**Kick-off: walking humanoid for classrooms**

Schools that teach programming ask our dealers for a small humanoid that pupils can make walk, turn, dance and pick things up. We mould plastics and build small geared assemblies. We plan 3,000 robots a year.

**Needs**
- 475 mm tall, within 5 mm, with 22 driven axes. It walks, turns on the spot by stepping, and squats.
- Mass 2.4 kg, so that a ten-year-old can carry it.
- With its arms down it stands in a classroom cabinet bay 530 mm high, 270 mm wide and 160 mm deep.
- Each hand picks up and carries 100 g, also at arm's length.
- The neck and main limb joints reach 300 degrees a second unloaded, for dancing.
- It works without a tether through a 45-minute lesson, indoors at 10 to 35 °C. The supply is 11.1 V nominal.
- It charges from the schools' 19 V adaptors, which have a 5.5 by 2.1 mm barrel plug.
- It sees, hears, speaks, senses distance ahead and shows its state.
- One control that a teacher can reach takes the power from every motor. A fall must not work it.
- It survives falling over from standing onto a hard floor.
- Dealers ship it by air, so its energy store needs UN 38.3 papers.
- A dealer's technician changes any one drive within 40 minutes, with hand tools.

**Cost**
Dealers will list it at about 1,200 euros. Our full cost has to stay under 450 euros.

**Our limits**
- Our presses take pieces up to 200 mm long.
- Assembly is by hand, with screwdrivers and arbor presses. We can't weld plastics.

**Design reasoning**

**What one leg has to hold**

Standing on one leg sets the drives. I allow 2.6 kg for the first estimate, of which a leg is 0.53 kg. That leaves 2.07 kg over the standing hip. Its centre lies about 50 mm inside the hip roll axis: 41 mm to the robot's middle, and the rest because the lifted leg hangs on the far side. So hip roll holds 2.07 × 9.81 × 0.050 = 1.0 N m.

The robot walks with its knees bent about 48°, the shins leaning 30°. The ankle is then 62 sin 30° = 31 mm behind the knee. With the weight over the ankle, the knee holds 2.3 × 9.81 × 0.031 = 0.7 N m.

An outstretched arm asks less. The load hangs 202 mm from the shoulder: 0.20 N m for 100 g, 0.14 for forearm and hand, 0.06 for the upper arm, 0.4 N m in all.

**Sharing out 22 axes**

Turning by steps needs a vertical hip axis, so each leg gets six: hip yaw, roll and pitch, knee, ankle pitch and roll. The neck gets two. Four are left for each arm: shoulder pitch and roll, elbow, and one more. A wrist twist would look livelier, but the hand couldn't close on a 100 g load. The fourth axis works the fingers.

The height is then divided: 15 mm from floor to ankle roll, 29 to ankle pitch, 62 of shin, 73 of thigh, 26 to hip roll, 217 to the middle of the head and 51 to its crown. That is 473 mm.

**One drive, made here, twenty times**

If a bought servo with position feedback costs 25 euros, twenty of them cost 500, more than the whole robot may. So we buy only standard items, such as motor, bearings and screws, and build the drive round them, 60,000 a year.

The motor is a coreless one, 17 by 17 mm, with 8.1 mN m at stall and 21,000 rpm at 11.1 V. Four spur stages (7:46, 12:45, 11:46, 14:57) give 420:1. That makes 50 rpm, or 300 degrees a second, and at an assumed 62% efficiency 2.1 N m at stall. The case is 40 by 22 by 32.5 mm.

At 0.7 N m the motor loses 2 W, which I take as its lasting rating. Hip roll exceeds that for the length of each step and loses about 4 W. A larger drive there would cure it, but would need its own casting die, cover moulds and gears for only 6,000 drives a year. I keep one size, put vents in the hip housing and a temperature chip beside each motor.

The last wheel's teeth see 2.1 N m / 8.55 mm = 246 N. Over a face of 3.8 mm at module 0.3 that is 216 MPa before any form factor, too much for moulded gears. All wheels are steel, turned and hobbed. The middle of the case is die-cast aluminium, because it has to draw heat from the motor and hold the gear pins true. Its two covers are glass-filled nylon.

The fingers need less, so each hand has a bought micro servo. Three equal brass gears close thumb and fingers toward each other.

**Hinges held on both sides**

Sideways load at the hip is about 1 N m. Taken by the drive's shaft alone, whose bearings stand 12.5 mm apart, it puts 80 N on each. So fifteen hinges have the drive's horn on one side and a 4 × 8 × 3 ball bearing on the other, 35 mm or more from the horn's bearing. That brings the load down to 29 N. The bearing runs on a shoulder screw in the drive's back or, at ankle roll, in the ankle yoke.

Hip yaw, shoulder pitch and neck yaw have no room for a far side. There a 17 × 23 × 4 bearing round the yoke shares the bending with the shaft's own bearings.

**Shells that are also the skeleton**

Metal brackets under a thin skin are the usual answer. A U-bracket of 1.5 mm aluminium, 22 by 100 mm, weighs 9 g. Fifteen hinges would add about 130 g to a robot that is already heavy. Instead the shells carry the load. Upper arm, forearm, thigh and shin are each two PC-ABS halves with 1.8 mm walls. Ribs in upper arm and shin nip the drives; forearm and thigh fork over them.

Where loads gather, the material is 30% glass-filled nylon: hip housings, hip, ankle and neck yokes, and the two-part frame that clamps the five trunk drives. At 3,000 a year moulds should pay for themselves, and they ask for draft, even walls and straight pulls. The yokes need slides. Their round seats for the large bearings are turned after moulding, since the mould alone won't hold that fit.

Chest, pelvis cover and back are separate, and none is longer than 200 mm. One hand design serves both arms, and the rubber sole pad turns over for the other foot.

**Feet that pass each other**

Each sole is about 135 by 83 mm and reaches farther outward than inward. With the legs upright 5 mm stay between the soles. A longer foot would steady the walk; I stop at 135 mm, so that about 20 mm of the cabinet's 160 mm depth stay free.

**Power, senses and the stop button**

Three lithium cells give 11.1 V. The pack of 2,300 mAh holds 25.5 Wh, which allows an average of 34 W through 45 minutes. It is bought finished, with its protection, so that the supplier can bring the shipping papers. All 22 motors stalled draw 20 × 1.6 + 2 × 0.7 = 33.4 A, and the electronics up to 1.5 A more, which is just under the 35 A fuse.

Camera and ultrasonic pair are in the chest, speakers in the ears, the microphone in the head and the display on the back. The stop button stands 4 mm high in a panel sunk 5 mm into the back, beside the charging socket. It switches off the transistors that feed all motors. One more on the power board, which comes on only once those are off, then shorts the motors' rail, so that the motors brake.

**Leads inside the limbs**

Three-core leads run from drive to drive inside the shells and cross each joint near its axis, with slack for the whole range. The four lower drives of a leg draw 6.4 A when stalled, so they get their own chain with a 7 A fuse. The hip yoke's slot, 12 by 5 mm, lets a plug through.

**Putting it together, and opening it again**

Drives are built first, then feet, shins, hips and arms round them with their leads plugged in. The trunk drives with their yokes go into the frame, limbs and head are hung in the yokes, then come boards and outer shells. Screws close everything that a dealer must open. A cuff glued round the hand would shut in its drive, so the cuff slides on from the wrist, up to two stops on the back of the hand, and the forearm's end keeps it there. Once the forearm is open, it slides off again. Snap caps cover most of the hinge screws and lever out with a blade. A trunk drive is the longest job: its limb, the shells, boards and front frame come off first.

**Check against the brief**

- Height: met, 473 mm against 470 to 480. Axes: met, 22.
- Mass: missed. I estimate 2.6 kg, 0.2 kg over. The shells need thinner walls and the drives' wheels thinner webs; how thin has to be worked out, and tested in falls.
- Cabinet: size met. 473 mm high, 235 mm wide over the forearms, 138 mm deep from toe to the door screws, against 530, 270 and 160. Whether it stays up on straight legs with its power off is to be tested.
- 100 g a hand: the shoulder has 0.7 N m for the 0.4 it needs; the grip is to be tested.
- 300 degrees a second: missed. The calculation gives just 300, with nothing taken off for friction. The motor needs a faster winding; how much faster, a first drive must show, and at 1.6 A it will stall below 2.1 N m.
- Walking, turning, squatting: to be tested. Hip roll works above its lasting rating in every step. Carrying half the time, it averages 2 W, all of that rating. The winding's heat at 35 °C has to be worked out; above 155 °C it needs a larger drive.
- 45 minutes: to be tested.
- 11.1 V, 19 V adaptor and plug: met, with three 3.7 V cells and a 5.5 by 2.1 mm socket for 24 V.
- Seeing, hearing, speaking, distance, state: all fitted; their performance is to be tested.
- Stop control: met for falls onto a flat floor, where the button stays 1 mm below the back's face. The drives have no brakes, so a robot with bent knees sinks when it is pressed, and that can trap a finger. The shorted rail slows it, but only above some 40 degrees a second: 300 give 11.1 V, and the diodes in the motors' bridges take about 1.4 V of that. How gently the robot sinks is to be tested; if it still traps one, the knees need brakes.
- Falls, and classroom temperatures: to be tested.
- UN 38.3: to be confirmed with the pack's supplier.
- Drive change in 40 minutes: to be tested. The hand's drive takes 11 screws: 3 in the forearm, 4 in the palm, 3 inside the hand and 1 in the gear. Out and in again, at half a minute each time, that is 11 minutes. The neck's yaw drive takes 35: 24 in the trunk, 2 in the head, 5 in the hinge above and 4 in its yoke. That leaves 5 minutes for 18 board plugs, so a way to open the frame with its boards on has to be worked out.
- Piece length: met, 136 mm at most against 200. No plastic welding: met, by screws, snaps and glue. Hand assembly with our tools: met but for two panel nuts, which need a spanner; whether assembly may use one is to be asked. We can't count on soldering, so motors, battery contacts, stop button, charging socket, sonar pair and speakers are bought with leads and plugs on.
- Cost: not costed. One drive size made here, load-bearing shells and shared pieces serve it. Pieces and labour have to be costed against the 450 euros before release.

One more weak spot: the drive's 2 mm main gear pin sees an estimated 1,060 MPa at stall. A fall can load it harder, so that is to be tested too.

Three changes are still to be worked out: the lighter shells and wheels, the faster winding and the quicker way into the trunk. The model that follows doesn't have them. They hold up its release, and so do hip roll's heat, the cost and the test of how the robot sinks.

design.py (build123d, millimetres) builds the pieces and their assembly, and ends with product, the parts list, where each made piece names the folder of its shop programs. Part 1 of 4:

FILE: design.py
"""A 475 mm teaching humanoid with 22 smart motors in moulded shells."""

import functools
import math
from bisect import bisect
from collections import defaultdict, namedtuple
from itertools import accumulate

from build123d import *


# Skeleton. Heights on the trunk count from the hip roll axes; +x is the robot's left.
ROLL_Z, ANKLE_DROP, SHIN, THIGH, HIP_DROP = 15, 29, 62, 73, 26
HIP_X, HIP_OUT, HIP_AHEAD = 32, 9, 12  # yaw axis; roll axis outside it; pitch axis ahead of it
SHOULDER_X, SHOULDER_Z, UPPER_ARM, FOREARM = 92, 126, 73, 84
NECK_Z, HEAD_Z = 189, 217
HIP_HORN_Z, SHOULDER_HORN_X, NECK_HORN_Z = 32, 51, 149

SPLAY, HIP_BEND, KNEE_BEND, ARM_RAISE, ARM_SPREAD, ELBOW_BEND = 8, 18, 48, 8, 9, 85
RANGES = {
    "neck yaw": (-80, 80), "neck pitch": (-20, 20), "shoulder pitch": (-60, 170), "shoulder roll": (0, 120), "elbow": (0, 110), "fingers": (0, 70),
    "hip yaw": (-40, 40), "hip roll": (-15, 40), "hip pitch": (-30, 90), "knee": (0, 120), "ankle pitch": (-40, 60), "ankle roll": (-25, 25)}

# Mouldings and their screws
WALL, DRAFT, RIB, PLAY, GLUE_GAP = 1.8, 0.7, 1.1, 0.05, 0.18
BOSS_D, PILOT_D, CLEAR_D, WELL_D, WELL_BORE, WELL_FLOOR, BOARD_HOLE = 5, 1.8, 2.4, 7.4, 4.7, 1.5, 2.4
HARD_PILOT_D = 1.9  # in polycarbonate and glass-filled nylon
RIB_TIP, NIP, POCKET_LEAD_IN = 6, 0.02, 0.5  # ribs end so far from the parting, and nip a motor by so much a side
CREASE_STEP = 0.6  # the depth of ledges and seams in a skin
FAR = 70  # beyond every shell

# Smart motor: the output turns about Z, the horn lies at +Z, the motor toward +X
SERVO_NOSE, SERVO_TAIL, SERVO_W, SERVO_CORNER = 11, 29, 22, 3
SERVO_BACK, SERVO_SEAM, MOTOR_FACE, DECK, SERVO_TOP, HORN_FACE = -17, -13, 1, 2.2, 15.5, 20
CASE_WALL, CASE_DRAFT, CAST_DRAFT, GATE_ROOM = 1.3, 0.6, 1, 0.15  # the casting's tail lies back from the covers', for what is left of its gate
CASE_SCREWS = [(x, y) for x in (SERVO_CORNER - SERVO_NOSE, SERVO_TAIL - SERVO_CORNER) for y in (SERVO_CORNER - SERVO_W / 2, SERVO_W / 2 - SERVO_CORNER)]
CASE_SCREW_SEAT, PILLAR_D, CAST_PILLAR_D, CAST_HOLE_D, CASE_PILOT_D = -15, 4.6, 5.2, 2.5, 1.7
MOUNT_SCREWS, MOUNT_DEPTH = CASE_SCREWS[2:], 7.5  # a link is screwed to the two pillars at the tail
SIDE_SCREWS, SIDE_SCREW_Z, SIDE_FACE, SIDE_DEPTH = (11, 20), 12.6, 10.9, 5.5  # or, if the motor lies on its side, to two blind holes in either flank of the gear cover
CROSS_BOSS, CROSS_BOSS_ENDS = 4.4, (4.7, 3.5)  # round those holes; the first boss stops short of the third pinion
CRADLE_X, CRADLE_GAP = 14.5, 0.08  # from here on the aluminium lies round the motor's can, with heat-conducting glue between
STAGES = [(0.3, 7, 46), (0.3, 12, 45), (0.3, 11, 46), (0.3, 14, 57)]  # module, pinion, wheel: 420 to 1, all in steel
WHEEL_Z = [(2.4, 3.6), (3.85, 5.65), (5.9, 7.9), (8.15, 11.95)]
PINION_TOP, END_FLOAT = [3.65, 5.75, 8, 12], 0.05
ADDENDUM, SHIFTS, BACKLASH = 0.9, (0.5, 0.35, 0.35, 0.35), 0.03  # each pinion's profile is shifted out so far, and its wheel's in
LEAD_IN, HEX_PLAY, TAP_DRILL = 0.3, 0.04, 1.6
CENTRES = [m * (small + large) / 2 for m, small, large in STAGES]
MAIN_PIN_ANGLE, MOTOR_ANGLE, SIDE_PIN_ANGLE = -8, 4.5, 28
MAIN_PIN = Vector(CENTRES[3], 0).rotate(Axis.Z, MAIN_PIN_ANGLE)
MOTOR_AT = MAIN_PIN + Vector(CENTRES[0], 0).rotate(Axis.Z, MOTOR_ANGLE)
SIDE_PIN = MAIN_PIN + Vector(CENTRES[1], 0).rotate(Axis.Z, SIDE_PIN_ANGLE)
MAIN_PIN_SIZE, SIDE_PIN_SIZE, PIN_FOOT = (2, 13.8), (1.5, 12), MOTOR_FACE + END_FLOAT  # diameter and length; both stand on the motor's face
GEAR_PINS = [(MAIN_PIN, MAIN_PIN_SIZE[0]), (SIDE_PIN, SIDE_PIN_SIZE[0])]
PIN_PLAY = (0.03, PLAY)  # the pinions on the main pin are reamed, so that the first stage keeps its overlap; the one on the side pin is drilled
GEAR_BORES, GEAR_HUB_RIM = [GEAR_PINS[stage % 2][1] + PIN_PLAY[stage % 2] for stage in range(3)], 0.75
PIN_BUSH, PIN_BUSH_Z = (2.01, 4, 2.5), PINION_TOP[3] + END_FLOAT  # bore, outside, length: the main pin's loaded end stands in solid bronze
DECK_BOSS, SIDE_BOSS = WHEEL_Z[0][0] - END_FLOAT, PINION_TOP[2] + END_FLOAT  # the machined faces that the gears run between
WHEEL_BORES, WHEEL_GRIP = (3, 2.5, 3.5), (0.015, 0.015, 0.02)  # each pinion's spigot is pressed into its wheel
MOTOR_D, MOTOR_L, MOTOR_BOSS_D, MOTOR_SEAT_D, BRUSH_CAP, MOTOR_SHAFT_D, MOTOR_PINION_D = 17, 17, 4, 4.01, (14.5, 3), 1, 2.88  # the reamed seat centres the motor by its boss
MOTOR_END, KEYHOLE = MOTOR_FACE - MOTOR_L, 1.8  # the screw hole nearest the motor opens into the cradle, so wide
LOWER_BEARING, UPPER_BEARING = (4, 7, 2.5), (6, 10, 2.5)  # bore, outside, width
IDLER_BEARING, IDLER_FLANGE, HUB_BEARING = (4, 8, 3), (9.2, 0.6), (17, 23, 4)
UPPER_BEARING_Z, SHAFT_END, SHAFT_TOP, SHAFT_THREAD, COLLAR = 12.2, -2.3, 17.5, 6.5, 1.2
HORN_BORE, KNURL_GRIP = 5.5, 0.02  # the shaft's straight knurl, 0.5 pitch, cuts its own spline in the horn; its teeth aren't drawn
MAGNET, CARRIER_WALL, CARRIER_SPIGOT = (6, 2), 0.9, (2, 2)  # diameter and length
HORN_D, HORN_T, HORN_CIRCLE, HORN_WEB = 17, 4, 12, 18.4
KEY, KEY_FLANK = (15.2, 2.8, 1.1), 15  # length, width and height of the tapered key on the horn's face
HORN_SCREWS = [Vector(HORN_CIRCLE / 2, 0).rotate(Axis.Z, 45 + 90 * k) for k in range(4)]
SERVO_BOARD_Z, SERVO_BOARD_T, SERVO_BOARD_HALF, SERVO_BOARD_END = -7.4, 0.8, 9.3, 9.8
BOARD_PEGS, PEG_D, PEG_HOLE, POST_W = [(8, 7), (8, -7)], 1.5, 1.6, 2.6
BOARD_POSTS = [*BOARD_PEGS, (-8, 0)]
SOCKET_X, SOCKET_Z, SOCKET_W, SOCKET_LOW = 1, -9.8, 10.8, -11.6  # for Molex Pico-Lock plugs of 2 mm pitch
MOTOR_LEAD = [(8.7, SERVO_BOARD_Z - 0.3), (8.7, MOTOR_END + 1.5), (11.1, MOTOR_END + 1.5)]
AXLE_D, AXLE_NECK, AXLE_THREAD, AXLE_SOCKET = 3, (2.68, 0.6), 5.4, (2, 1.8)  # M3; across flats and depth of the socket
AXLE_SHANK, AXLE_JOURNAL, AXLE_COLLAR = 6, (3.99, 3.2), (6.2, 5.1, 1.6)  # the journal slides in its bearing; the collar's seat, shoulder and rim
AXLE_L = AXLE_SHANK + AXLE_NECK[1] + AXLE_THREAD
AXLE_BOSS_TOP, BACK_SPIGOTS = -10, ((11, 13.4), (2.6, 4.4), (-3, 3))
JOURNAL_GRIP, METAL_GRIP, SEAT_GRIP, FLATS_GRIP = 0.006, 0.01, 0.02, 0.08  # of a bearing on ground steel (m5), in aluminium (N7), in machined plastic and between moulded flats
STALL_TORQUE, RATED_TORQUE, JOINT_SPEED = 2.1, 0.7, 300  # 8.1 mN m at stall and 21000 rpm unloaded (1.9 mN m per root watt), through 420 to 1 at 62 %

# Hinges: a link that carries a motor is 2 x CORE wide; the next link's cheeks lie outside it, on horn and idler
CORE, NOSE, CHEEK, CHEEK_T, CHEEK_FLOOR, SEAT_TOP = 19, 17, HORN_FACE, 3.5, 2.3, 25
SEAT_D, CAP_D, HORN_GAP_D, PIN_GAP_D, CHEEK_DRAFT = 22, 18.6, 20.4, 7, 0.6
IDLER_BOSS_D, IDLER_END = IDLER_BEARING[1] + 3.6, -CHEEK - IDLER_BEARING[2]
HUB_SEAT, HUB_BORE, HUB_CUP_D, HUB_GAP = 8.5, 8.2, 21, 0.5
BUS_SLOT, HEAD_SLOT, SHOULDER_HOLE, LEAD_HOLE = (10.6, 3.5), (13.8, 5.5), 29, 36  # the slots let the plugs through
CAP_PLAY, HOOK_W, HOOK_T, HOOK_SLIT, BARB, LEDGE = 0.2, 3, 0.8, 1.5, 0.35, 21.1

# Limbs: X runs down the link from its upper axis, Y to the back, Z outward. Rows: x, y0, y1, z0, z1, fullness, widest line
THIGH_ROWS = [
    (-12, -12, 12, -24.5, 24.5, 4.5, 0), (7, -13, 15, -24.5, 24.5, 4.5, 0), (24, -27, 17, -25, 25, 4.5, 0), (40, -30, 17, -25, 25, 4.5, 0),
    (56, -28, 17, -25, 25, 4.5, 0), (70, -25, 17, -24.5, 24.5, 4.5, 0), (THIGH + NOSE, -24.5, 17, -24.5, 24.5, 4.5, 0)]
THIGH_ENDS = dict(start=(12, "z"), end=(NOSE, "z"))
HIP_FORK = [(-30, -45), (18, -45), (18, -9), (22, 0), (34, 30), (-30, 30)]
KNEE_FORK = [(110, -45), (80, -45), (80, -10), (56, -6), (34, 30), (110, 30)]
THIGH_SCREWS, THIGH_RIBS, LIMB_MEET = [(34.5, -19), (34.5, 7), (54, -19)], (28, 41), 9
THIGH_CREASE, THIGH_CREASE_Z = (20, 76, -FAR, -10), 15  # down the outer corner of the front
KNEE_PAD, PAD_CORNERS, KNEE_PAD_AT, KNEE_PAD_LEAN = (14, 15, 1.5), (5.5, 2), (67, -24.4, 10), (11, 5)

SHIN_ROWS = [(4, -22, 20, -22, 22, 4, 0), (16, -23, 22, -23.5, 23.5, 4, 0), (32, -23, 26, -24, 24, 4, 0), (48, -22.5, 30, -24, 24, 4, 0), (66, -21, 28, -23, 23, 4, 0)]
SHIN_BAND = [(9, -35), (9, -22, 3), (19, -11, 8), (19, -4, 8), (44, 39), (57.5, 17, 3), (47.5, 6, 12), (47.5, -7, 12), (53.5, -21, 4), (53.5, -35)]
KNEE_WINDOW, ANKLE_WINDOW = [(-22, -26), (7.5, -26), (7.5, -6), (-22, -2)], [(SHIN - 1, 9), (SHIN + 13, 9), (SHIN + 13, 20), (SHIN + 1, 20)]
SHIN_SCREWS, SHIN_RIBS = [(21, -16.7), (41, -16.7), (46, 20)], (-7, 10, 25.5, 36.5, 53.4, 69)

ARM_ROWS = [(-21, -24, 24, -21, 21, 3.5, 0), (6, -24, 24, -21, 21, 3.5, 0), (26, -21.5, 21.5, -21, 21, 3, 0), (51, -21.5, 21.5, -21, 21, 3, 0), (67, -23, 23, -23, 23, 4, 0), (93, -23, 23, -23, 23, 4, 0)]
ARM_EDGE = [(-26, CORE), (22, CORE, 8), (30, 24, 6), (48, 24, 6), (60, NOSE, 12), (UPPER_ARM + NOSE, NOSE, NOSE - 0.5)]
ARM_SCREWS, ARM_RIBS, ARM_MEET = [(-14.8, 0), (36.5, -7), (36.5, 7)], (-7, 9, 24, 48, 63, 80), 4

FOREARM_ROWS = [(-18, -18, 18, -24.5, 24.5, 3.5, 0), (5, -22, 22, -24.5, 24.5, 3.5, 0), (30, -26, 26, -25.5, 25.5, 3, 0), (58, -25, 25, -25, 25, 2.8, 0), (88, -22.5, 22.5, -22.5, 22.5, 2.8, 0)]
ELBOW_FORK = [(-40, -40), (39, -40), (21, 8), (6, 19.5), (6, 40), (-40, 40)]
FOREARM_SCREWS, WRIST_RIB = [(36, 15), (42, -15), (58, 12)], 70

# Hand: as the forearm, from the wrist; Z is its back
HAND_X, HAND_HALF, HAND_Z, HAND_SEAM, HAND_WALL = (-19, 35.5), 18, (-15, 13.6), -6, 1.5
HAND_SCREWS, KNUCKLE_SCREWS = ([(x, -y), (x, y)] for x, y in ((-4.5, 14.5), (32.4, 14.9)))  # close behind and ahead of the gears
PALM_END, PALM_EAR, THUMB_SLOT, WRIST_LUG = 30, 3, 4.2, (8, 2.5)
HAND_GEAR, HAND_GEAR_Y, HAND_BACKLASH = (0.6, 22), (11.8, 14.3), 0.16
GEAR_SPACING = HAND_GEAR[0] * HAND_GEAR[1]
THUMB_AT, FINGER_WAY, PINION_WAY = Vector(14, HAND_SEAM), 50, 125
FINGERS_AT = THUMB_AT + Vector(GEAR_SPACING, 0).rotate(Axis.Z, FINGER_WAY)
PINION_AT = THUMB_AT + Vector(GEAR_SPACING, 0).rotate(Axis.Z, PINION_WAY)
KNUCKLE_HEX, JOURNAL_D, JOURNAL_Y = 4, 3, (14.4, 16.2)
MICRO_SERVO, MICRO_NOSE, MICRO_FACE = (23.5, 8, 17), 5.5, 11.3  # length, width, height
MICRO_LUGS, MICRO_LUG_T, MICRO_RIB_Y = [(-14.6, 3.5), (7, -8.4)], 1.2, 9.5  # its two flat lugs, and the rib next to its gear
FINGER_Y, FINGERTIP, THUMB_OPEN = 8.5, 3, -58
MIDDLE_JOINT, FORK_R, FORK_W, TONGUE_R, TONGUE_W, FINGER_PIN = Vector(26, 0), 4.8, 6.2, 4.2, 2.6, (1.5, 6)
# A link from a fixed pin ahead of the finger's shaft to one under its middle joint curls the tip by 62 degrees as the finger closes
LINK_ROOT, LINK_TIP = Vector(4.5, 0).rotate(Axis.Z, -10), MIDDLE_JOINT + Vector(2.9, 0).rotate(Axis.Z, -75)
LINK_W, LINK_T, LINK_EYE_T, LINK_PLAY, ROOT_PIN, LINK_PIN, LINK_PIN_HEAD = 4, 1.5, 1, 0.1, (1.5, 10), (1.6, 7), (3.2, 0.58)  # both pins are steel
PIN_GRIP, TONGUE_RELIEF, RELIEF_ANGLES = 0.04, 1.9, (-50, -160)  # the link's pin crosses the fork, and swings so under the tongue
GRIP_PAD, GRIP_PAD_CORNER, FINGER_PAD_AT, THUMB_PAD_AT = (8, 4, 1), 1.5, (41, -8, -18), (31, 5.6, 192)  # x, y and slope of the flat
THUMB_HUBS = (0.1 - HAND_GEAR_Y[0], HAND_GEAR_Y[1])
THUMB_HUB_D, SPACER_D, SPACER_BORE, SPACER_L, WASHER = 7.4, 7.2, 5, 7.4, (2.2, 5, 0.3)
# Digits: X along, Y toward the back of the hand, Z across. They curve toward each other
FINGER_ROWS = [(x, mid - half, mid + half, -wide, wide, 4, 0) for x, mid, half, wide in ((-5.2, 0, 5.2, 3.1), (3, 0, 5.1, 3.1), (14, 0.6, 4.5, 3.1), (MIDDLE_JOINT.X, 0, 4.4, 3), (37, -3.2, 4, 3), (50, -7.8, 3.4, 2.9))]
THUMB_ROWS = [(x, mid - half, mid + half, -wide, wide, 4, 0) for x, mid, half, wide in ((-5.2, 0, 5.2, 3.6), (3, 0, 5.1, 3.6), (12, -1.1, 4.5, 3.6), (21, -0.4, 4.4, 3.3), (29, 1.7, 4, 3.2), (39, 4.4, 3.4, 3.1))]
CUFF_ROWS = [(0.2, -23, 23, -23, 23, 2.8, 0), (15, -22.3, 22.3, -21.5, 21.5, 3, 0), (30, -21, 21, -18.5, 18.5, 3.2, 0)]
CUFF_EDGE = [(-30, 4), (-14, 6), (11, 31), (-30, 31)]  # what is cut away, seen from the front: toward the back of the hand, along it
CUFF_RIBS, CUFF_STOP = (-11, 11), (28, 1.4)  # across the hand; so far from the wrist the ribs come up against stops, which stand so high

# Hip unit: as the thigh, from the pitch axis
HIP_WALL, HIP_LUG, HIP_LUG_T = 1.75, 15.4, (8, 3)
HIP_SCREWS = [(-HIP_DROP - HIP_LUG, 2), (-HIP_DROP - HIP_LUG, 13), (HIP_LUG, 9)]
HIP_EAR_R, HIP_EAR_FLARE, HIP_DUCT_Y, HIP_DUCT = 3, 2, HIP_AHEAD - SOCKET_Z, 3.4
HIP_VENT_X, HIP_VENT_W = (-6, -2, 2, 6), 2.4  # from the roll axis

# Yokes: Z from the horn face of the joint before, cheeks at -Y (horn) and +Y (idler)
SHOULDER_REACH, SHOULDER_R, SHOULDER_BRIDGE, SHOULDER_STRIP, RING_D, RING_BORE, RING_SEAT = SHOULDER_X - SHOULDER_HORN_X, 21, (22, 25), 16, 27, 22, 22.8
NECK_REACH, NECK_CHEEK, NECK_COLLAR = NECK_Z - NECK_HORN_Z, 12, (12.8, 22)
HIP_BRIDGE, HIP_CHEEK_X, HIP_CHEEK, HIP_SEAT_D = (7.4, 10.4), (-16, 20.4), 11.2, 21.6
ANKLE_CHEEK, ANKLE_HALF, ANKLE_BASE, ANKLE_PLATE, ANKLE_PIN_SEAT, ANKLE_TAB = 13, 15, (-20.5, -18), 2.8, 4.2, 9.5
ANKLE_BOSS = 17.6  # where the heel's axle seats

# Foot: X forward and Y outward from under the ankle
FOOT_PLAN = [(77, -29, 10), (75, 33, 16), (-28, 55, 22), (-58, 39, 10), (-58, -29.5, 10)]  # with the legs upright, 5 mm stay between the soles
FOOT_ROWS = [(-63, -40, 56, -9, 23, 3.5, 6), (-52, -40, 58, -9, 29.5, 3.5, 6), (-18, -39, 61, -9, 30.5, 3.5, 6), (18, -38, 53, -9, 29, 3.5, 6), (50, -38, 46, -9, 25, 3.5, 6), (81, -38, 40, -9, 18.5, 3.5, 6)]
PAD_T, PAD_INSET, PAD_HOLE_D, SOLE_TOP, SOLE_RIM, FOOT_DRAFT = 1, 3, 5, 6, 0.8, 3
FOOT_BEVEL_Z, FOOT_BEVEL = 15, 40  # the outer flank leans in so far, up to a crease on the instep
ANKLE_WELL, ANKLE_WELL_Z = (-18, 21, -45, 36), 14.5
BUMPER_Z, BUMPER_T, BUMPER_EDGE = (10.5, 15.5), 1.4, [(64, -45), (64, 0), (46, 20), (46, 60), (90, 60), (90, -45)]
FOOT_SCREWS, FOOT_MEET = [(52, -17), (52, 21), (-38, -20.5), (-33, 40)], 12
SOLE_BOARD_AT, SOLE_BOARD_HOLES, FOOT_IDLER = (36, 2, 9.5), [(0, -11), (0, 11)], ANKLE_BOSS + AXLE_SHANK

# Trunk: X up, Y across, Z to the front. Rows: height, half width, chest, back
TRUNK = [(-6, 50, 40, 50), (14, 55, 45, 50), (32, 57, 48, 51), (52, 56, 51, 51), (72, 54.5, 53, 52), (92, 57, 55, 53), (110, 61, 57, 54), (126, 63, 56, 54), (139, 59.5, 51, 50), (150, 46, 43, 41), (158, 33, 33, 32), (164, 23, 24, 24)]
KEEL = {92: 2.2, 110: 1.9, 126: 1.9, 139: 2.2}  # the breast is more pointed than belly and shoulders
TRUNK_ROWS = [(x, -half, half, -back, chest, (KEEL.get(x, 2.4), 4), 0) for x, half, chest, back in TRUNK]
TRUNK_FLOOR, TRUNK_TOP, BACK_FLAT, APRON_Z = 25.5, 161, 47, 32
CROTCH = [(TRUNK_FLOOR, 43, 8), (14, 20, 14), (-3, 11, 5)]
PACK_EDGE_Z, PACK_FOOT = -20, 60  # the ledge that sets the back pack off from shoulders and flanks
CHEST_CREASE, CHEST_SLOPE = (105.5, 56.5), 29.5
SMILE_X, SMILE_R, SEAM_GAP, SMILE_GROOVE, SMILE_GROOVE_R = 43, 76, 0.3, 2.5, 95  # under the sonar the seam widens to a crescent
EMBLEM_X, EMBLEM_D, EMBLEM_SEAT = 92, 28, 51
CAMERA_X, CAMERA_D, CAMERA_SEAT = 126, 9, 33.5
SONAR_X, SONAR_Y, SONAR_D, SONAR_L, SONAR_FACE = 56, 9, 10, 7, 49
DISPLAY_X, DISPLAY, DISPLAY_VIEW = 117, (43, 60, 4), (37, 50)
BATTERY_X, BATTERY, BAY_FLOOR, DOOR_T, DOOR_LAND = 52.5, (42, 68, 24), -20.5, 1.6, 2
BATTERY_KEY, CONTACTS_X = 6, 62  # one corner of pack and bay is cut off, and the blades stand off centre
CONTACTS, CONTACT_FLANGE, BLADE_SIZE, BLADE_PITCH = (7, 17), (10, 21), (4.5, 0.8, 5), 5
DOOR_SCREWS, PANEL_X, PANEL_Y = [(BATTERY_X, -38.5), (BATTERY_X, 38.5)], 85, 22
PANEL, PANEL_Z = (14, 60), 5 - BACK_FLAT  # sunk, so that the robot can lie or fall on its back
BUTTON, JACK = (7, 9.5, 4, 5.8, 14), (8, 10.5, -9, 6.8, 13)  # thread, rim, cap or bore, body (the nut passes over it), depth
VENTS = [(PANEL_X, y) for y in (-10, -6, -2, 2, 6, 10)]
FRAME_WALL, FRAME_WEB, SPINE, FRAME_WAYS, FRAME_WAY_D = 1.5, 1.8, 14, [(79.5, -33), (79.5, 33)], 16
FRAME_TOP = SERVO_W / 2 - NIP + FRAME_WALL
FRAME_PLAN = [(TRUNK_FLOOR + 2.4, 17), (35, 17), (35, 52, 3), (60, 51), (72, 50), (120, 52), (138, 52, 2), (149, 38, 3), (149, 10)]
FRAME_SCREWS = [(x, s * y) for x, y in ((41, 48), (143.5, 17.5)) for s in (1, -1)]
CHEST_SCREWS, CHEST_MEET = [(x, s * y) for x, y in ((88, 41), (143.5, 27)) for s in (1, -1)], 24
PELVIS_SCREWS, PELVIS_MEET = [(31.6, -10), (31.6, 10)], 34
BACK_SCREWS, BACK_MEET = [(x, s * y) for x, y in ((78, 44), (143, 36.5)) for s in (1, -1)], -12
BOARD_Z, BOARD_T, SMALL_BOARD_T = 18, 1.6, 1
POWER_BOARD_X, POWER_BOARD_HOLES = 78, [(x, y) for x in (-26, 26) for y in (-23, 23)]
MAIN_BOARD_X, MAIN_BOARD_HOLES = 107, [(-27, -10), (-27, 10), (26, -33), (26, 33)]

# Head: X across, Y up, Z to the front, from between the ears. Rows: x, chin, crown, half depth
HEAD = [(0, 50, 51, 47.5), (15, 48, 48.5, 45.5), (26, 42.5, 42.5, 41.5), (33, 36.8, 36.8, 36.8)]
HEAD_ROWS = [(s * x, -chin, crown, -deep, deep, 2, 0) for s, rows in ((-1, HEAD[:0:-1]), (1, HEAD)) for x, chin, crown, deep in rows]
NECK_OPENING, BROW_SEAM, BROW_SEAM_W, CREST = (24.6, 23), 16, 1.5, [(6, 26.5, 1), (2, 42, 1)]  # the crest is a sunk strip that tapers from the brow toward the crown
EAR_R, EAR_BRIM, EAR_ROOT, EAR_TOP, EAR_WALL, EAR_RIM, GRILLE_R = 35.5, 37.3, 26.6, 53, 1.6, 0.8, 17
SPEAKER_D, SPEAKER_H = 28, 5
EYE_AT, EYE_D, PUPIL_D, EYE_DOME, LENS_FOOT = (17, -8), 16, 7, (46, 1.6), 32
BROW_Y, BROW = 22, (22, 6)
HEAD_SCREWS, FACE_BOARD_Z, SKULL_POSTS = [(-19, 8), (19, 8)], 27, [(-8, -11), (8, -11)]
HEAD_PLATE_HALF, HEAD_PLATE_Y, GUSSET_OFFSET, GUSSET_TOP, GUSSET_TAIL = 24.7, (2.2, 13), 4.8, 12, -8.5  # a gusset stands on each side of each head screw


# ---------------------------------------------------------------- Lofts and moulded features


def section(x, y0, y1, z0, z1, n, mid, slope, side):
    """The outline across X at x: y0 to y1 wide at height mid, z0 to z1 high. n: 2 an ellipse, 3 full, 6 nearly square; (above, below) if they differ. Both halves lean in from mid by slope, the draft."""
    y, half, edges = (y0 + y1) / 2, (y1 - y0) / 2, []
    for high, power in zip((z1 - mid, z0 - mid), n if isinstance(n, tuple) else (n, n)):
        if abs(high) < 1e-6:
            edges.append(Edge.make_line((x, y1, mid), (x, y0, mid)))
            continue
        lean = min(slope * abs(high), 0.6 * half)
        turns = [k * math.pi / 400 for k in range(401)]
        rise = [abs(math.sin(t)) ** (2 / power) if 0 < k < 400 else 0 for k, t in enumerate(turns)]
        fine = [Vector(x, y + (half - lean * r) * math.copysign(abs(math.cos(t)) ** (2 / power), math.cos(t)), mid + high * r) for t, r in zip(turns, rise)]
        run = [0, *accumulate((b - a).length for a, b in zip(fine, fine[1:]))]
        spots = [(bisect(run, s := run[-1] * k / 12) - 1, s) for k in range(1, 12)]
        points = [fine[0], *(fine[i] + (fine[i + 1] - fine[i]) * ((s - run[i]) / (run[i + 1] - run[i])) for i, s in spots), fine[-1]]
        ways = [Vector(0, -lean, way * high).normalized() * (run[-1] / 12) for way in (1, -1)]
        edges.append(Edge.make_spline(points, ways, parameters=list(range(13)), scale=False))
    return Wire([edges[side < 0], Edge.make_line((x, y0, mid), (x, y1, mid))] if side else edges)


def rounded(s, depth, how):
    """Rows that close the end s over depth: a "dome", a barrel about "y" or "z" (which narrows at its tip, for draft), or "flat" with an edge of that radius."""
    x, y0, y1, z0, z1, n, mid = s
    y, out = (y0 + y1) / 2, []
    for f in (0.12, 0.2, 0.3, 0.4, 0.5, 0.6, 0.7, 0.8, 0.87, 0.93, 0.97, 0.99, 1):
        fy, fz = {"dome": (f, f), "y": (1, f), "z": (f, 1 - (1 - f) ** 4 * 1.3), "flat": (1, 1)}[how]
        edge = abs(depth) * (1 - f) * (how == "flat")
        out.append((x + depth * (1 - math.sqrt(1 - f * f)), y + (y0 - y) * fy + edge, y + (y1 - y) * fy - edge, mid + (z0 - mid) * fz + edge, mid + (z1 - mid) * fz - edge, n, mid))
    return out


def even(rows):
    """Rows at even steps, on curves that pass through the given ones and never overshoot them: a loft through uneven sections bulges."""
    flat = [(*r[:5], *(r[5] if isinstance(r[5], tuple) else (r[5], r[5])), r[6]) for r in rows]
    steps = [math.hypot(b[0] - a[0], max(abs(v - u) for u, v in zip(a[1:5], b[1:5]))) for a, b in zip(flat, flat[1:])]
    rates = [[(v - u) / h for u, v in zip(a, b)] for a, b, h in zip(flat, flat[1:], steps)]
    slopes = [rates[0], *([2 * p * q / (p + q) if p * q > 0 else 0 for p, q in zip(a, b)] for a, b in zip(rates, rates[1:])), rates[-1]]
    out, count = [], min(max(round(sum(steps) / 8), 18), 26)
    for i in range(count):
        s, k = i * sum(steps) / (count - 1), 0
        while k < len(steps) - 1 and s > steps[k]:
            s, k = s - steps[k], k + 1
        t, h = s / steps[k], steps[k]
        r = [(1 + 2 * t) * (1 - t) ** 2 * a + t * (1 - t) ** 2 * h * p + t * t * (3 - 2 * t) * b + t * t * (t - 1) * h * q for a, b, p, q in zip(flat[k], flat[k + 1], slopes[k], slopes[k + 1])]
        out.append((*r[:5], (r[5], r[6]), r[7]))
    return out


def laid(rows, wall, start, end, past):
    rows = [(*r[:5], r[5] if len(r) > 5 else 2.5, r[6] if len(r) > 6 else (r[3] + r[4]) / 2) for r in rows]
    if wall:
        slope = lambda k, i: (rows[min(k + 1, len(rows) - 1)][i] - rows[max(k - 1, 0)][i]) / (rows[min(k + 1, len(rows) - 1)][0] - rows[max(k - 1, 0)][0])
        rows = [(r[0], *(r[i] + wall * math.hypot(1, slope(k, i)) * (1 if i % 2 else -1) for i in range(1, 5)), *r[5:]) for k, r in enumerate(rows)]
    for way, how in ((1, start), (-1, end)):
        first, rest = (rows[0], rows[1:]) if way > 0 else (rows[-1], rows[-2::-1])
        first = (first[0] + way * (wall if how else -past * bool(wall)), *first[1:])
        rows = ((rounded(first, way * max(how[0] - wall, 1), how[1]) if how else [first]) + rest)[::way]
    return even(rows)


def body(rows, wall=0.0, start=None, end=None, side=0, past=1.0, draft=1.5, at=Plane.XY):
    """A smooth solid along X through rows (x, y0, y1, z0, z1, n, mid); n and mid may be left off; mid = z0 (a flat bottom) is for solid bodies with square or dome ends only.
    start, end: (depth, "dome", "y", "z" or "flat") closes that end inside the first or last x, round or with an edge radius, and the next row lies further in than depth; None cuts it square and leaves it open.
    With wall: the room inside, which runs past an open end. side: 1 or -1 gives only what lies above or below mid; a room then reaches 1 past it, so that a half shell is the one less the other. at: where X, Y and Z lie."""
    rows = [(*r[:6], r[6] - side * bool(wall)) for r in laid(rows, wall, start, end, past)]
    near = [(rows[max(k - 1, 0)], rows[min(k + 1, len(rows) - 1)]) for k in range(len(rows))]
    steep = [min(math.hypot(1, max(abs(b[1] - a[1]), abs(b[2] - a[2])) / (b[0] - a[0])), 4) for a, b in near]
    return Solid.make_loft([at * section(*r, math.tan(math.radians(draft)) * s, side) for r, s in zip(rows, steep)])


X, Y, Z = Vector(1, 0, 0), Vector(0, 1, 0), Vector(0, 0, 1)
FLIP = Rot(180, 0, 0)
UP = (Align.CENTER, Align.CENTER, Align.MIN)


def peg(at, d, z0, z1, draft=0.0):
    """A round along Z, d across at z0, that narrows toward z1 by the draft; a negative draft widens it."""
    end = d / 2 - abs(z1 - z0) * math.tan(math.radians(draft))
    plane = Plane((*tuple(at)[:2], z0), (1, 0, 0), (0, 0, 1 if z1 > z0 else -1))
    return Solid.make_cone(d / 2, end, abs(z1 - z0), plane) if draft else Solid.make_cylinder(d / 2, abs(z1 - z0), plane)


def outline(corners, z=0.0, inset=0.0):
    """A closed line at height z through corners (x, y) or (x, y, radius), set in by inset."""
    points = [Vector(c[0], c[1], z) for c in corners]
    way = math.copysign(1, sum(a.cross(b).Z for a, b in zip(points, points[1:] + points[:1])))
    bends = []
    for k, corner in enumerate(corners):
        into, out = (points[k] - points[k - 1]).normalized(), (points[(k + 1) % len(points)] - points[k]).normalized()
        turn = math.atan2(into.cross(out).Z, into.dot(out))
        tip = points[k] + Vector(0, 0, way).cross(into + out) * inset / (1 + into.dot(out))
        if len(corner) > 2 and corner[2]:
            radius = max(corner[2] - inset * way * math.copysign(1, turn), 0.3)
            reach = radius * math.tan(abs(turn) / 2)
            bends.append((tip - into * reach, tip + (out - into).normalized() * radius * (1 / math.cos(turn / 2) - 1), tip + out * reach))
        else:
            bends.append((tip,))
    edges = []
    for bend, after in zip(bends, bends[1:] + bends[:1]):
        edges += [Edge.make_three_point_arc(*bend)] if len(bend) > 1 else []
        edges.append(Edge.make_line(bend[-1], after[0]))
    return Wire(edges)


def prism(corners, z0, z1, inset=0.0, draft=0.0):
    """The outline drawn from z0 to z1, narrowing that way by the draft."""
    if not draft:
        return Solid.extrude(Face(outline(corners, z0, inset)), (0, 0, z1 - z0))
    lean = abs(z1 - z0) * math.tan(math.radians(draft))
    return Solid.make_loft([outline(corners, z0, inset), outline(corners, z1, inset + lean)], ruled=True)


def oblong(x0, x1, y0, y1, radius=0):
    return [(x0, y0, radius), (x1, y0, radius), (x1, y1, radius), (x0, y1, radius)]


def hexagon(across):
    return [tuple(Vector(across / math.sqrt(3), 0).rotate(Axis.Z, 60 * k))[:2] for k in range(6)]


def lead_in(at, d, mouth, inward, size=LEAD_IN, stock=0.0):
    """The chamfer at the mouth of a bore that runs that way along Z. stock: what is still to be faced off the mouth."""
    return peg(at, d + 2 * (size + stock), mouth - inward * stock, mouth + inward * (size + 0.4), 45)


def bearing_flats(mouth, end):
    """The seat of an idler bearing, whose flange bears on its mouth: eight flats that give a little, and so take up the scatter of the moulding."""
    corner = Vector((IDLER_BEARING[1] - FLATS_GRIP) / 2 / math.cos(math.pi / 8), 0)
    flats = prism([tuple(corner.rotate(Axis.Z, 22.5 + 45 * k))[:2] for k in range(8)], mouth, end)
    return flats.fuse(lead_in((0, 0), IDLER_BEARING[1] + 0.1, mouth, math.copysign(1, end - mouth)))


def plug_slot(at, size, z0, z1):
    return prism(oblong(at[0] - size[0] / 2, at[0] + size[0] / 2, at[1] - size[1] / 2, at[1] + size[1] / 2, 1.2), z0, z1)


def teeth(module, count, shift=0.0, backlash=BACKLASH):
    """The face of an involute spur gear, 20 degrees, with a tooth on +X."""
    pitch, pressure = module * count / 2, math.radians(20)
    base, tip, root = pitch * math.cos(pressure), pitch + module * (ADDENDUM + shift), pitch - module * (1.25 - shift)

    def flank(radius, side, k):
        roll = math.acos(min(base / radius, 1))
        half = (module * (math.pi / 2 + 2 * shift * math.tan(pressure)) - backlash / 2) / (2 * pitch)
        half += math.tan(pressure) - pressure - math.tan(roll) + roll
        return Vector(radius, 0).rotate(Axis.Z, 360 * k / count + side * math.degrees(half))

    edges, radii = [], (root, (root + tip) / 2, tip)
    for k in range(count):
        rise, fall = [flank(r, -1, k) for r in radii], [flank(r, 1, k) for r in radii[::-1]]
        edges += [Edge.make_three_point_arc(*rise), Edge.make_line(rise[2], fall[0])]
        edges += [Edge.make_three_point_arc(*fall), Edge.make_line(fall[2], flank(root, -1, k + 1))]
    return Face(Wire(edges))


def gear(module, count, z0, z1, shift=0.0, backlash=BACKLASH):
    return Solid.extrude(Pos(0, 0, z0) * teeth(module, count, shift, backlash), (0, 0, z1 - z0))


def both_sides(half):
    """A closed outline from the corners of its half at +Y."""
    return half + [(c[0], -c[1], *c[2:]) for c in half[::-1]]


def rod(start, toward, d, length, draft=0.0):
    """A round from start along any direction."""
    return Location(Plane(start, z_dir=toward)) * peg((0, 0), d, 0, length, draft)


def turned(profile):
    """A solid of revolution about Z through the points (radius, z)."""
    return Solid.revolve(Face(Wire.make_polygon([(r, 0, z) for r, z in profile])), 360, Axis.Z)


def fused(shapes):
    return Compound(functools.reduce(lambda a, b: Compound(a.fuse(b).solids()), shapes).solids())


def without(shape, tools):
    return functools.reduce(lambda a, b: Compound(a.cut(b).solids()), tools, shape)


def common(a, b):
    return Compound(a.intersect(b).solids())


def tub(corners, top, wall=0.0, base=0.0, edge=0.0, draft=DRAFT):
    """A drafted block from the parting at base to top, its top edge rounded; with wall, the room in it."""
    side = math.copysign(1, top - base)
    block = prism(corners, base - side * bool(wall), top - side * wall, wall, draft)
    if edge - wall > 0.3:
        block = block.fillet(edge - wall, block.faces().sort_by(Axis.Z)[-1 if side > 0 else 0].edges())
    return block


def rib(x0, x1, y0, y1, tip, root, radius=0):
    """A rib or pocket that widens from tip to root."""
    return prism(oblong(x0, x1, y0, y1, radius), tip, root, draft=-0.5)


def ledge(inner, z, region):
    """What a step at height z takes off a shell within the region, down to the inner skin's outline there; it runs out where the shell curves in."""
    way = math.copysign(1, z)
    edge = inner.split(Plane.XY.offset(z), Keep.TOP if z > 0 else Keep.BOTTOM).faces().sort_by(Axis.Z)[0 if z > 0 else -1].outer_wire()
    kept = Solid.make_loft([edge, Pos(0, 0, 30 * way) * edge.scale(1 - 60 * math.tan(math.radians(DRAFT)) / edge.bounding_box().size.Y, about=edge.center(CenterOf.BOUNDING_BOX))], ruled=True)
    return without(rib(*region, z, z + 20 * way), [kept])


def cross_ribs(spots, side, tip=RIB_TIP):
    return [rib(x - RIB / 2, x + RIB / 2, -FAR, FAR, side * tip, side * 30) for x in spots]


def room(inner, features, holes=()):
    """What the core leaves empty: the inner skin less bosses and ribs, which have their own holes and pockets."""
    return without(inner, [without(fused(features), holes)])


def bosses(spots, meet, side):
    return [peg(at, BOSS_D, meet, side * FAR, -DRAFT) for at in spots]


def pilots(spots, meet, side):
    return [peg(at, PILOT_D, meet, side * FAR, DRAFT) for at in spots]


def wells(spots, meet, side):
    """Tubes that bring the screw heads down to the bosses of the other piece."""
    return [peg(at, WELL_D, meet, side * FAR, -1) for at in spots]


def well_ends(spots, meet, side):
    """The part of each well beyond the parting, with a socket that finds the boss."""
    return [peg(at, WELL_D - 0.3, meet - side * 0.8, 0, -DRAFT).cut(peg(at, BOSS_D + 0.15, meet, meet - side, -DRAFT)) for at in spots]


def well_bores(spots, meet, side):
    floor = meet + side * WELL_FLOOR
    return [peg(at, WELL_BORE, floor, side * FAR, -DRAFT).fuse(peg(at, CLEAR_D, floor, meet - side)) for at in spots]


def screw_features(spots, meet, side):
    """Bosses in the outer half of a limb, wells in the inner one: the solids, and the holes in them."""
    return (bosses(spots, meet, side), pilots(spots, meet, side)) if side > 0 else (wells(spots, meet, side), [])


def servo_plan(place, side):
    """The outline and height of the floor of a smart motor's pocket, and the pocket's draft.
    A motor that stands upright is wedged on the taper of its cover; one that lies down is nipped, but for play along its axis."""
    upright = Plane(place).z_dir.Z * side
    ends = 0 if abs(upright) > 0.5 else PLAY + NIP
    box = (place * prism(SERVO_OUTLINE, SERVO_BACK - ends, SERVO_TOP + ends)).bounding_box()
    floor, inset = box.max.Z if side > 0 else box.min.Z, NIP
    if not ends:
        inset += (SERVO_TOP - DECK if upright > 0 else SERVO_SEAM - SERVO_BACK) * math.tan(math.radians(CASE_DRAFT))
    plan = oblong(box.min.X + inset, box.max.X - inset, box.min.Y + inset, box.max.Y - inset, 0 if ends else SERVO_CORNER - 0.6)
    return plan, floor - side * NIP * bool(ends), 0.5 if ends else CASE_DRAFT


def servo_room(place, side, base=0.0):
    """The room of a smart motor at that place, opening toward the parting."""
    plan, floor, draft = servo_plan(place, side)
    return prism(plan, floor, base - 2 * side, draft=-draft)


def servo_pocket(place, side, mouth=0.0):
    """That room, with a lead-in at the height of its mouth."""
    plan, floor, draft = servo_plan(place, side)
    throat = mouth + side * POCKET_LEAD_IN
    wide = abs(floor - throat) * math.tan(math.radians(draft))
    rings = [(floor, 0), (throat, -wide), (mouth - side * 0.1, -wide - POCKET_LEAD_IN), (mouth - 2 * side, -wide - POCKET_LEAD_IN - PLAY)]
    return Solid.make_loft([outline(plan, z, inset) for z, inset in rings], ruled=True)


def flank_pocket(place, side, mouth):
    """The pocket of a motor that lies on its side. It follows the tapers of casting and covers, so that a rib nips the case wherever it meets it."""
    flank, mouth, lean = round(Plane(place).y_dir.Z) * side, abs(mouth - place.position.Z), math.tan(math.radians(0.5))
    heights = [(SERVO_W / 2 - NIP, 0), (mouth + POCKET_LEAD_IN, 0), (mouth - 0.1, POCKET_LEAD_IN), (-RIB_TIP, POCKET_LEAD_IN)]
    steps = [(flank * y, out + (SERVO_W / 2 - SERVO_CORNER - y) * lean) for y, out in heights]
    trough = lambda low, high: [(high + out, y) for y, out in steps] + [(low - out, y) for y, out in steps[::-1]]
    rim = DECK - LEAD_IN  # the gear cover stands proud of the casting
    bands = [(SERVO_SEAM, SERVO_BACK - 1, CASE_DRAFT, 0), (SERVO_SEAM, rim, CAST_DRAFT, GATE_ROOM), (rim, SERVO_TOP + 1, CASE_DRAFT, 0)]
    tapers = fused([prism(trough(NIP - SERVO_NOSE, SERVO_TAIL - short - NIP), z0, z1, draft=draft) for z0, z1, draft, short in bands])
    return place * common(tapers, frame((FAR, 0, 0), Z, -X) * prism(trough(SERVO_BACK, SERVO_TOP), 0, 2 * FAR, -2 * PLAY))


def side_spots(place):
    """Where a link is screwed to the flank of that motor, and the height of the flank."""
    return [(place * Pos(x, 0, SIDE_SCREW_Z)).position for x in SIDE_SCREWS], place.position.Z - SIDE_FACE


def mount_spots(*servos):
    """Where the inner half of a link is screwed to the gear covers of these motors."""
    return [(place * Pos(*at)).position for place in servos for at in MOUNT_SCREWS]


def horn_gap(place):
    return place * peg((0, 0), HORN_GAP_D, SERVO_TOP - 1, HORN_FACE + 2)


def pin_gap(place):
    return place * peg((0, 0), PIN_GAP_D, SERVO_BACK + 1, -HORN_FACE - 2)


def horn_seat(place, d=SEAT_D):
    """The boss on a cheek that is screwed to the horn of the motor at that place."""
    return place * turned([(0, CHEEK), (d / 2 - 0.1, CHEEK), (d / 2, CHEEK + 3), (d / 2 - 0.1, SEAT_TOP), (0, SEAT_TOP)])


def horn_pilot(place):
    return place * peg((0, 0), HORN_D + 2.5, CHEEK + 0.5, CHEEK - 0.8).cut(peg((0, 0), HORN_D + 0.1, CHEEK, CHEEK - 1, -5))


def key_seat(place, run_out=0.0, spare=0.1):
    """The pocket whose flanks the screws draw onto the horn's key. In a one-piece yoke it runs out along X, and the horn slides in along it."""
    (long, wide, high), x = KEY, KEY[0] / 2 + PLAY
    plan = both_sides([(-x, wide / 2, 0.8), (x, wide / 2), (x + run_out, wide / 2 + run_out / 15)]) if run_out else oblong(-x, x, -wide / 2, wide / 2, 0.8)
    return place * prism(plan, HORN_FACE - 0.5, HORN_FACE + high + spare, -0.5 * math.tan(math.radians(KEY_FLANK)), KEY_FLANK)


def horn_holes(place, recess=CAP_D):
    holes = [peg(at, 2.2, CHEEK - 0.4, SEAT_TOP) for at in HORN_SCREWS]
    return place * fused([peg((0, 0), recess, CHEEK + CHEEK_FLOOR, SEAT_TOP + 3), *holes])


def idler_boss(place):
    return place * peg((0, 0), IDLER_BOSS_D, -CHEEK - IDLER_FLANGE[1], -FAR, -1)


def idler_pocket(place):
    return place * bearing_flats(-CHEEK - IDLER_FLANGE[1], IDLER_END - 0.3)


def idler_holes(place, recess=CAP_D):
    """In a one-piece yoke the axle goes in through the seat, and then the bearing from outside, up to its flange."""
    mouth = IDLER_END + IDLER_FLANGE[1]
    sunk = peg((0, 0), recess, -CHEEK - CHEEK_FLOOR, -SEAT_TOP - 3).cut(peg((0, 0), IDLER_BOSS_D, -CHEEK, mouth))
    return place * fused([sunk, bearing_flats(mouth, 0.4 - CHEEK)])


def across(half, z0, z1):
    return prism(oblong(-half, half, -FAR, FAR), z0, z1)


def hook_windows(place, d=CAP_D):
    """Two windows in the floor of a cap's recess, for its hooks."""
    span = LEDGE - 0.5, CHEEK + CHEEK_FLOOR + 0.5
    return place * common(across(HOOK_W / 2 + 0.3, *span), peg((0, 0), d, *span).cut(peg((0, 0), d - 3, *span)))


def hook_pockets(place):
    """The ledges that the hooks catch under, in a shell."""
    return [place * rib(-HOOK_W / 2 - 0.6, HOOK_W / 2 + 0.6, *sorted((s * (CAP_D / 2 - 1.9), s * (CAP_D / 2 + 0.7))), LEDGE, CHEEK - 1) for s in (1, -1)]


def hook_rebates(place, d=CAP_D, reach=17):
    """In a one-piece yoke the ledges run out to the tips of both cheeks, for the core."""
    spans = [sorted((s * (d / 2 - 1.9), s * (d / 2 + reach))) for s in (1, -1)]
    rebates = [frame((0, 0, 0), Y, X) * prism(oblong(*span, CHEEK - 1, LEDGE), -HOOK_W / 2 - 0.8, 30, draft=-CHEEK_DRAFT) for span in spans]
    return [side * rebate for side in (place, place * FLIP) for rebate in rebates]


def cap_catches(place, d=CAP_D, reach=17):
    return [hook_windows(place, d), hook_windows(place * FLIP, d), *hook_rebates(place, d, reach)]


def cheeks(place, corners, thick=CHEEK_T):
    """Both cheeks of a one-piece yoke, their edges drafted for the slides."""
    return [place * prism(corners, side * (CHEEK - 0.3), side * (CHEEK + thick), draft=1) for side in (1, -1)]


def wedge(root, half=CHEEK, tip=FAR):
    """The room between two cheeks, which opens along X with the draft."""
    ends = [(x, half + 0.1 + x * math.tan(math.radians(CHEEK_DRAFT))) for x in (root, tip)]
    return frame((0, FAR, 0), X, -Y) * prism(both_sides(ends), 0, 2 * FAR)


def key_way(place):
    return common(key_seat(place, 20, 0.5), place * wedge(-KEY[0], CHEEK + KEY[2] + PLAY))


def cheek_gap(place, root, half=CHEEK):
    """That room, less four level pads that the screws draw against."""
    return place * without(wedge(root, half), [peg(at, 3.9, half, half + 1) for at in HORN_SCREWS])


def frame(origin, x_dir, z_dir):
    return Location(Plane(origin, x_dir, z_dir))


def mirrored(shape):
    """The piece for the robot's right side."""
    with BuildPart() as right:
        add(shape)
        mirror(about=Plane.XZ, mode=Mode.REPLACE)
    return right.part


# ---------------------------------------------------------------- Smart motor

SERVO_OUTLINE = oblong(-SERVO_NOSE, SERVO_TAIL, -SERVO_W / 2, SERVO_W / 2, SERVO_CORNER)
CASE_OUTLINE = oblong(-SERVO_NOSE, SERVO_TAIL - GATE_ROOM, -SERVO_W / 2, SERVO_W / 2, SERVO_CORNER)
CASE_ROOM = oblong(CASE_WALL - SERVO_NOSE, CRADLE_X, CASE_WALL - SERVO_W / 2, SERVO_W / 2 - CASE_WALL, 1)


def socket_windows():
    """Both long walls are open in front of the bus sockets."""
    window = oblong(SOCKET_X - SOCKET_W / 2, SOCKET_X + SOCKET_W / 2, -SERVO_W, SERVO_W)
    return prism(window, SERVO_BOARD_Z, SERVO_SEAM - 1, draft=-CAST_DRAFT)


def cradle():
    toward = Vector(MOUNT_SCREWS[0]) - MOTOR_AT
    slot = frame(MOTOR_AT, toward, Z) * prism(oblong(0, toward.length, -KEYHOLE / 2, KEYHOLE / 2), MOTOR_FACE, SERVO_SEAM, draft=-CAST_DRAFT)
    return peg(MOTOR_AT, MOTOR_D + 2 * CRADLE_GAP, MOTOR_FACE, SERVO_SEAM, -CAST_DRAFT).fuse(slot)


def board_ledge(x, y):
    """Where the board lies on the case: a post that runs out to the nearest wall."""
    half = POST_W / 2
    return oblong(x - half, x + half, *sorted((y - math.copysign(half, y), math.copysign(SERVO_W / 2 - 0.6, y))), 0.5) if y else oblong(0.6 - SERVO_NOSE, x + half, -half, half, 0.5)


def spigots(inset, spans, tip, root, less=0.0):
    """Tongues just inside the wall, that find the next piece of the case: along both sides, the nose and the tail."""
    (x0, x1), nose, tail = ((a + less, b - less) for a, b in spans)
    near, far = inset + PLAY, inset + PLAY + RIB
    sides = [rib(x0, x1, *sorted((s * (SERVO_W / 2 - near), s * (SERVO_W / 2 - far))), tip, root) for s in (1, -1)]
    return [*sides, rib(near - SERVO_NOSE, far - SERVO_NOSE, *nose, tip, root), rib(SERVO_TAIL - far, SERVO_TAIL - near, *tail, tip, root)]

def make_servo_case(stock=0.0):
    """The die-cast middle of the case: the deck between the gear room and the room of the board, and a cradle that carries the motor's heat to the outside.
    stock: what is left in the seats and on the bosses, to be machined with the pin holes."""
    seat, board_top, root = DECK - LOWER_BEARING[2], SERVO_BOARD_Z + SERVO_BOARD_T, MOTOR_FACE + 0.5
    with BuildPart() as case:
        add(prism(CASE_OUTLINE, SERVO_SEAM, DECK, draft=CAST_DRAFT))
        add([prism(CASE_ROOM, SERVO_SEAM, MOTOR_FACE, draft=CAST_DRAFT), cradle(), socket_windows()], mode=Mode.SUBTRACT)
        add([prism(CASE_ROOM, SERVO_SEAM, SERVO_SEAM + 0.5, -LEAD_IN, 45), lead_in(MOTOR_AT, MOTOR_D + 0.5, SERVO_SEAM, 1)], mode=Mode.SUBTRACT)
        add([peg(at, CAST_PILLAR_D, SERVO_SEAM, root, -CAST_DRAFT / 2) for at in CASE_SCREWS[:2]])
        add([prism(board_ledge(*at), board_top, root, draft=-CAST_DRAFT) for at in BOARD_POSTS])
        add([peg(at, PEG_D, board_top, board_top - 0.4).fuse(peg(at, PEG_D, board_top - 0.4, board_top - 0.7, 40)) for at in BOARD_PEGS])
        add(peg((0, 0), LOWER_BEARING[1] + 2.6, seat - 1, root, -CAST_DRAFT))
        add([peg(at, d + 2 * GEAR_HUB_RIM, DECK, DECK_BOSS + stock / 2) for at, d in GEAR_PINS])
        add(spigots(CASE_WALL, ((-4, 2), (-4, 4), (-4, 4)), DECK + 1.2, DECK))
        add([peg((0, 0), LOWER_BEARING[1] - METAL_GRIP - stock, seat, DECK), peg((0, 0), LOWER_BEARING[1] - 1.2, seat - 1, seat)], mode=Mode.SUBTRACT)
        add([lead_in((0, 0), LOWER_BEARING[1], DECK, -1), peg(MOTOR_AT, MOTOR_SEAT_D - stock, MOTOR_FACE, DECK + 1), lead_in(MOTOR_AT, MOTOR_SEAT_D, MOTOR_FACE, 1, 0.2)], mode=Mode.SUBTRACT)
        add([lead_in(at, d, DECK_BOSS, -1, 0.15, stock / 2) for at, d in GEAR_PINS], mode=Mode.SUBTRACT)
        if not stock:
            add([peg(at, d, MOTOR_FACE, DECK_BOSS) for at, d in GEAR_PINS], mode=Mode.SUBTRACT)
        add([peg(at, CAST_HOLE_D, DECK, SERVO_SEAM, -CAST_DRAFT) for at in CASE_SCREWS], mode=Mode.SUBTRACT)
    return case.part


def side_pilots(flank, out=1.0):
    """The two blind holes in one flank of the gear cover."""
    return [rod((x, flank * (SIDE_FACE - SIDE_DEPTH), SIDE_SCREW_Z), flank * Y, HARD_PILOT_D - 0.1, SIDE_DEPTH + out, -CASE_DRAFT) for x in SIDE_SCREWS]


def make_gear_cover(stock=0.0):
    roof, seat, (_, bush, bush_l), half = SERVO_TOP - 1.2, UPPER_BEARING_Z + UPPER_BEARING[2], PIN_BUSH, CROSS_BOSS / 2
    with BuildPart() as cover:
        add(prism(SERVO_OUTLINE, DECK, SERVO_TOP, draft=CASE_DRAFT))
        add([prism(SERVO_OUTLINE, DECK, roof, CASE_WALL, CASE_DRAFT), prism(SERVO_OUTLINE, DECK, DECK + 0.5, CASE_WALL - LEAD_IN, 45)], mode=Mode.SUBTRACT)
        add([peg(at, PILLAR_D, DECK, roof + 0.5, -CASE_DRAFT) for at in CASE_SCREWS])
        add([peg((0, 0), UPPER_BEARING[1] + 2.4, roof + 0.5, UPPER_BEARING_Z), peg(MAIN_PIN, bush + 3, roof + 0.5, UPPER_BEARING_Z)])
        add(peg(SIDE_PIN, 3.8, roof + 0.5, SIDE_BOSS - stock / 2, CASE_DRAFT))
        for x, end in zip(SIDE_SCREWS, CROSS_BOSS_ENDS):
            add([rib(x - half, x + half, *sorted((flank * end, flank * (SIDE_FACE - 0.6))), SIDE_SCREW_Z - half, roof + 0.5) for flank in (1, -1)])
        add([*side_pilots(1), *side_pilots(-1)], mode=Mode.SUBTRACT)
        add([peg((0, 0), UPPER_BEARING[1] - SEAT_GRIP - stock, UPPER_BEARING_Z, seat), peg((0, 0), UPPER_BEARING[1] - 1.4, seat, SERVO_TOP)], mode=Mode.SUBTRACT)
        add(peg(MAIN_PIN, bush - SEAT_GRIP - stock, UPPER_BEARING_Z, PIN_BUSH_Z + bush_l - stock / 4), mode=Mode.SUBTRACT)
        add(peg(MAIN_PIN, MAIN_PIN_SIZE[0] + 0.4, PIN_BUSH_Z + 1, PIN_FOOT + MAIN_PIN_SIZE[1] + END_FLOAT, DRAFT), mode=Mode.SUBTRACT)
        add([lead_in((0, 0), UPPER_BEARING[1], UPPER_BEARING_Z, 1), lead_in(MAIN_PIN, bush, UPPER_BEARING_Z, 1), lead_in(SIDE_PIN, SIDE_PIN_SIZE[0], SIDE_BOSS, 1, 0.4, stock / 2)], mode=Mode.SUBTRACT)
        if not stock:
            add(peg(SIDE_PIN, SIDE_PIN_SIZE[0], DECK, PIN_FOOT + SIDE_PIN_SIZE[1] + 2 * END_FLOAT), mode=Mode.SUBTRACT)
        add([peg(at, CASE_PILOT_D, DECK, SERVO_TOP - MOUNT_DEPTH if at in MOUNT_SCREWS else roof - 1.5, DRAFT) for at in CASE_SCREWS], mode=Mode.SUBTRACT)
        add([peg(at, HARD_PILOT_D, SERVO_TOP, SERVO_TOP - MOUNT_DEPTH, CASE_DRAFT) for at in MOUNT_SCREWS], mode=Mode.SUBTRACT)
    return cover.part


def make_back_cover(axle_hole=AXLE_D):
    """Its posts press the board onto the pegs of the case, and its tongues close the windows under the plugs."""
    floor, tongue = SERVO_BACK + 1.2, (SOCKET_X - SOCKET_W / 2 + 0.2, SOCKET_X + SOCKET_W / 2 - 0.2)
    with BuildPart() as cover:
        add(prism(SERVO_OUTLINE, SERVO_SEAM, SERVO_BACK, draft=CASE_DRAFT))
        add(prism(SERVO_OUTLINE, SERVO_SEAM, floor, CASE_WALL, CASE_DRAFT), mode=Mode.SUBTRACT)
        add([peg(at, 5.7, floor - 0.5, SERVO_SEAM, CASE_DRAFT) for at in CASE_SCREWS])
        add([peg(at, POST_W, SERVO_BOARD_Z + 2 * NIP, floor - 0.5, -CASE_DRAFT) for at in BOARD_POSTS])
        add(peg((0, 0), AXLE_COLLAR[0], AXLE_BOSS_TOP, floor - 0.5, -CASE_DRAFT))
        add([*spigots(CASE_WALL, BACK_SPIGOTS, SERVO_SEAM + 1, floor - 0.5)[:3], *spigots(CASE_WALL / 2, BACK_SPIGOTS, SERVO_SEAM, floor - 0.5, 0.2)[:3]])
        add([prism(oblong(*tongue, *sorted((s * (SERVO_W / 2 - 0.25), s * (SERVO_W / 2 - 1.05)))), SOCKET_LOW, SERVO_SEAM, draft=-8) for s in (1, -1)])
        add(peg(MOTOR_AT, BRUSH_CAP[0] + 0.3, MOTOR_END, SERVO_SEAM, -CASE_DRAFT), mode=Mode.SUBTRACT)  # seat of the motor's end
        add([peg((0, 0), axle_hole, SERVO_BACK, 0), lead_in((0, 0), AXLE_D, SERVO_BACK, 1)], mode=Mode.SUBTRACT)
        add([peg(at, 2.2, SERVO_BACK, SERVO_SEAM, -CASE_DRAFT) for at in CASE_SCREWS], mode=Mode.SUBTRACT)
        add([peg(at, 4.1, SERVO_BACK, CASE_SCREW_SEAT) for at in CASE_SCREWS], mode=Mode.SUBTRACT)
    return cover.part


def pinion_foot(stage):
    """Where a pinion's spigot stands: on the deck's boss, or for the third on the first."""
    return (PINION_TOP[1] if stage == 2 else DECK_BOSS) + END_FLOAT


def make_wheel(stage):
    module, _, count = STAGES[stage]
    with BuildPart() as wheel:
        add(gear(module, count, *WHEEL_Z[stage], -SHIFTS[stage]))
        Hole(WHEEL_BORES[stage] / 2)
    return wheel.part


def make_pinion(stage):
    """The pinion that carries the wheel of this stage and drives the next."""
    (module, count, _), shoulder = STAGES[stage + 1], WHEEL_Z[stage][1]
    with BuildPart() as pinion:
        add(peg((0, 0), WHEEL_BORES[stage] + WHEEL_GRIP[stage], pinion_foot(stage), shoulder))
        chamfer(pinion.edges().sort_by(Axis.Z)[0], LEAD_IN / 2)
        add(gear(module, count, shoulder, PINION_TOP[stage + 1], SHIFTS[stage + 1]))
        with Locations((0, 0, PINION_TOP[stage + 1])):
            Hole(GEAR_BORES[stage] / 2)
    return pinion.part
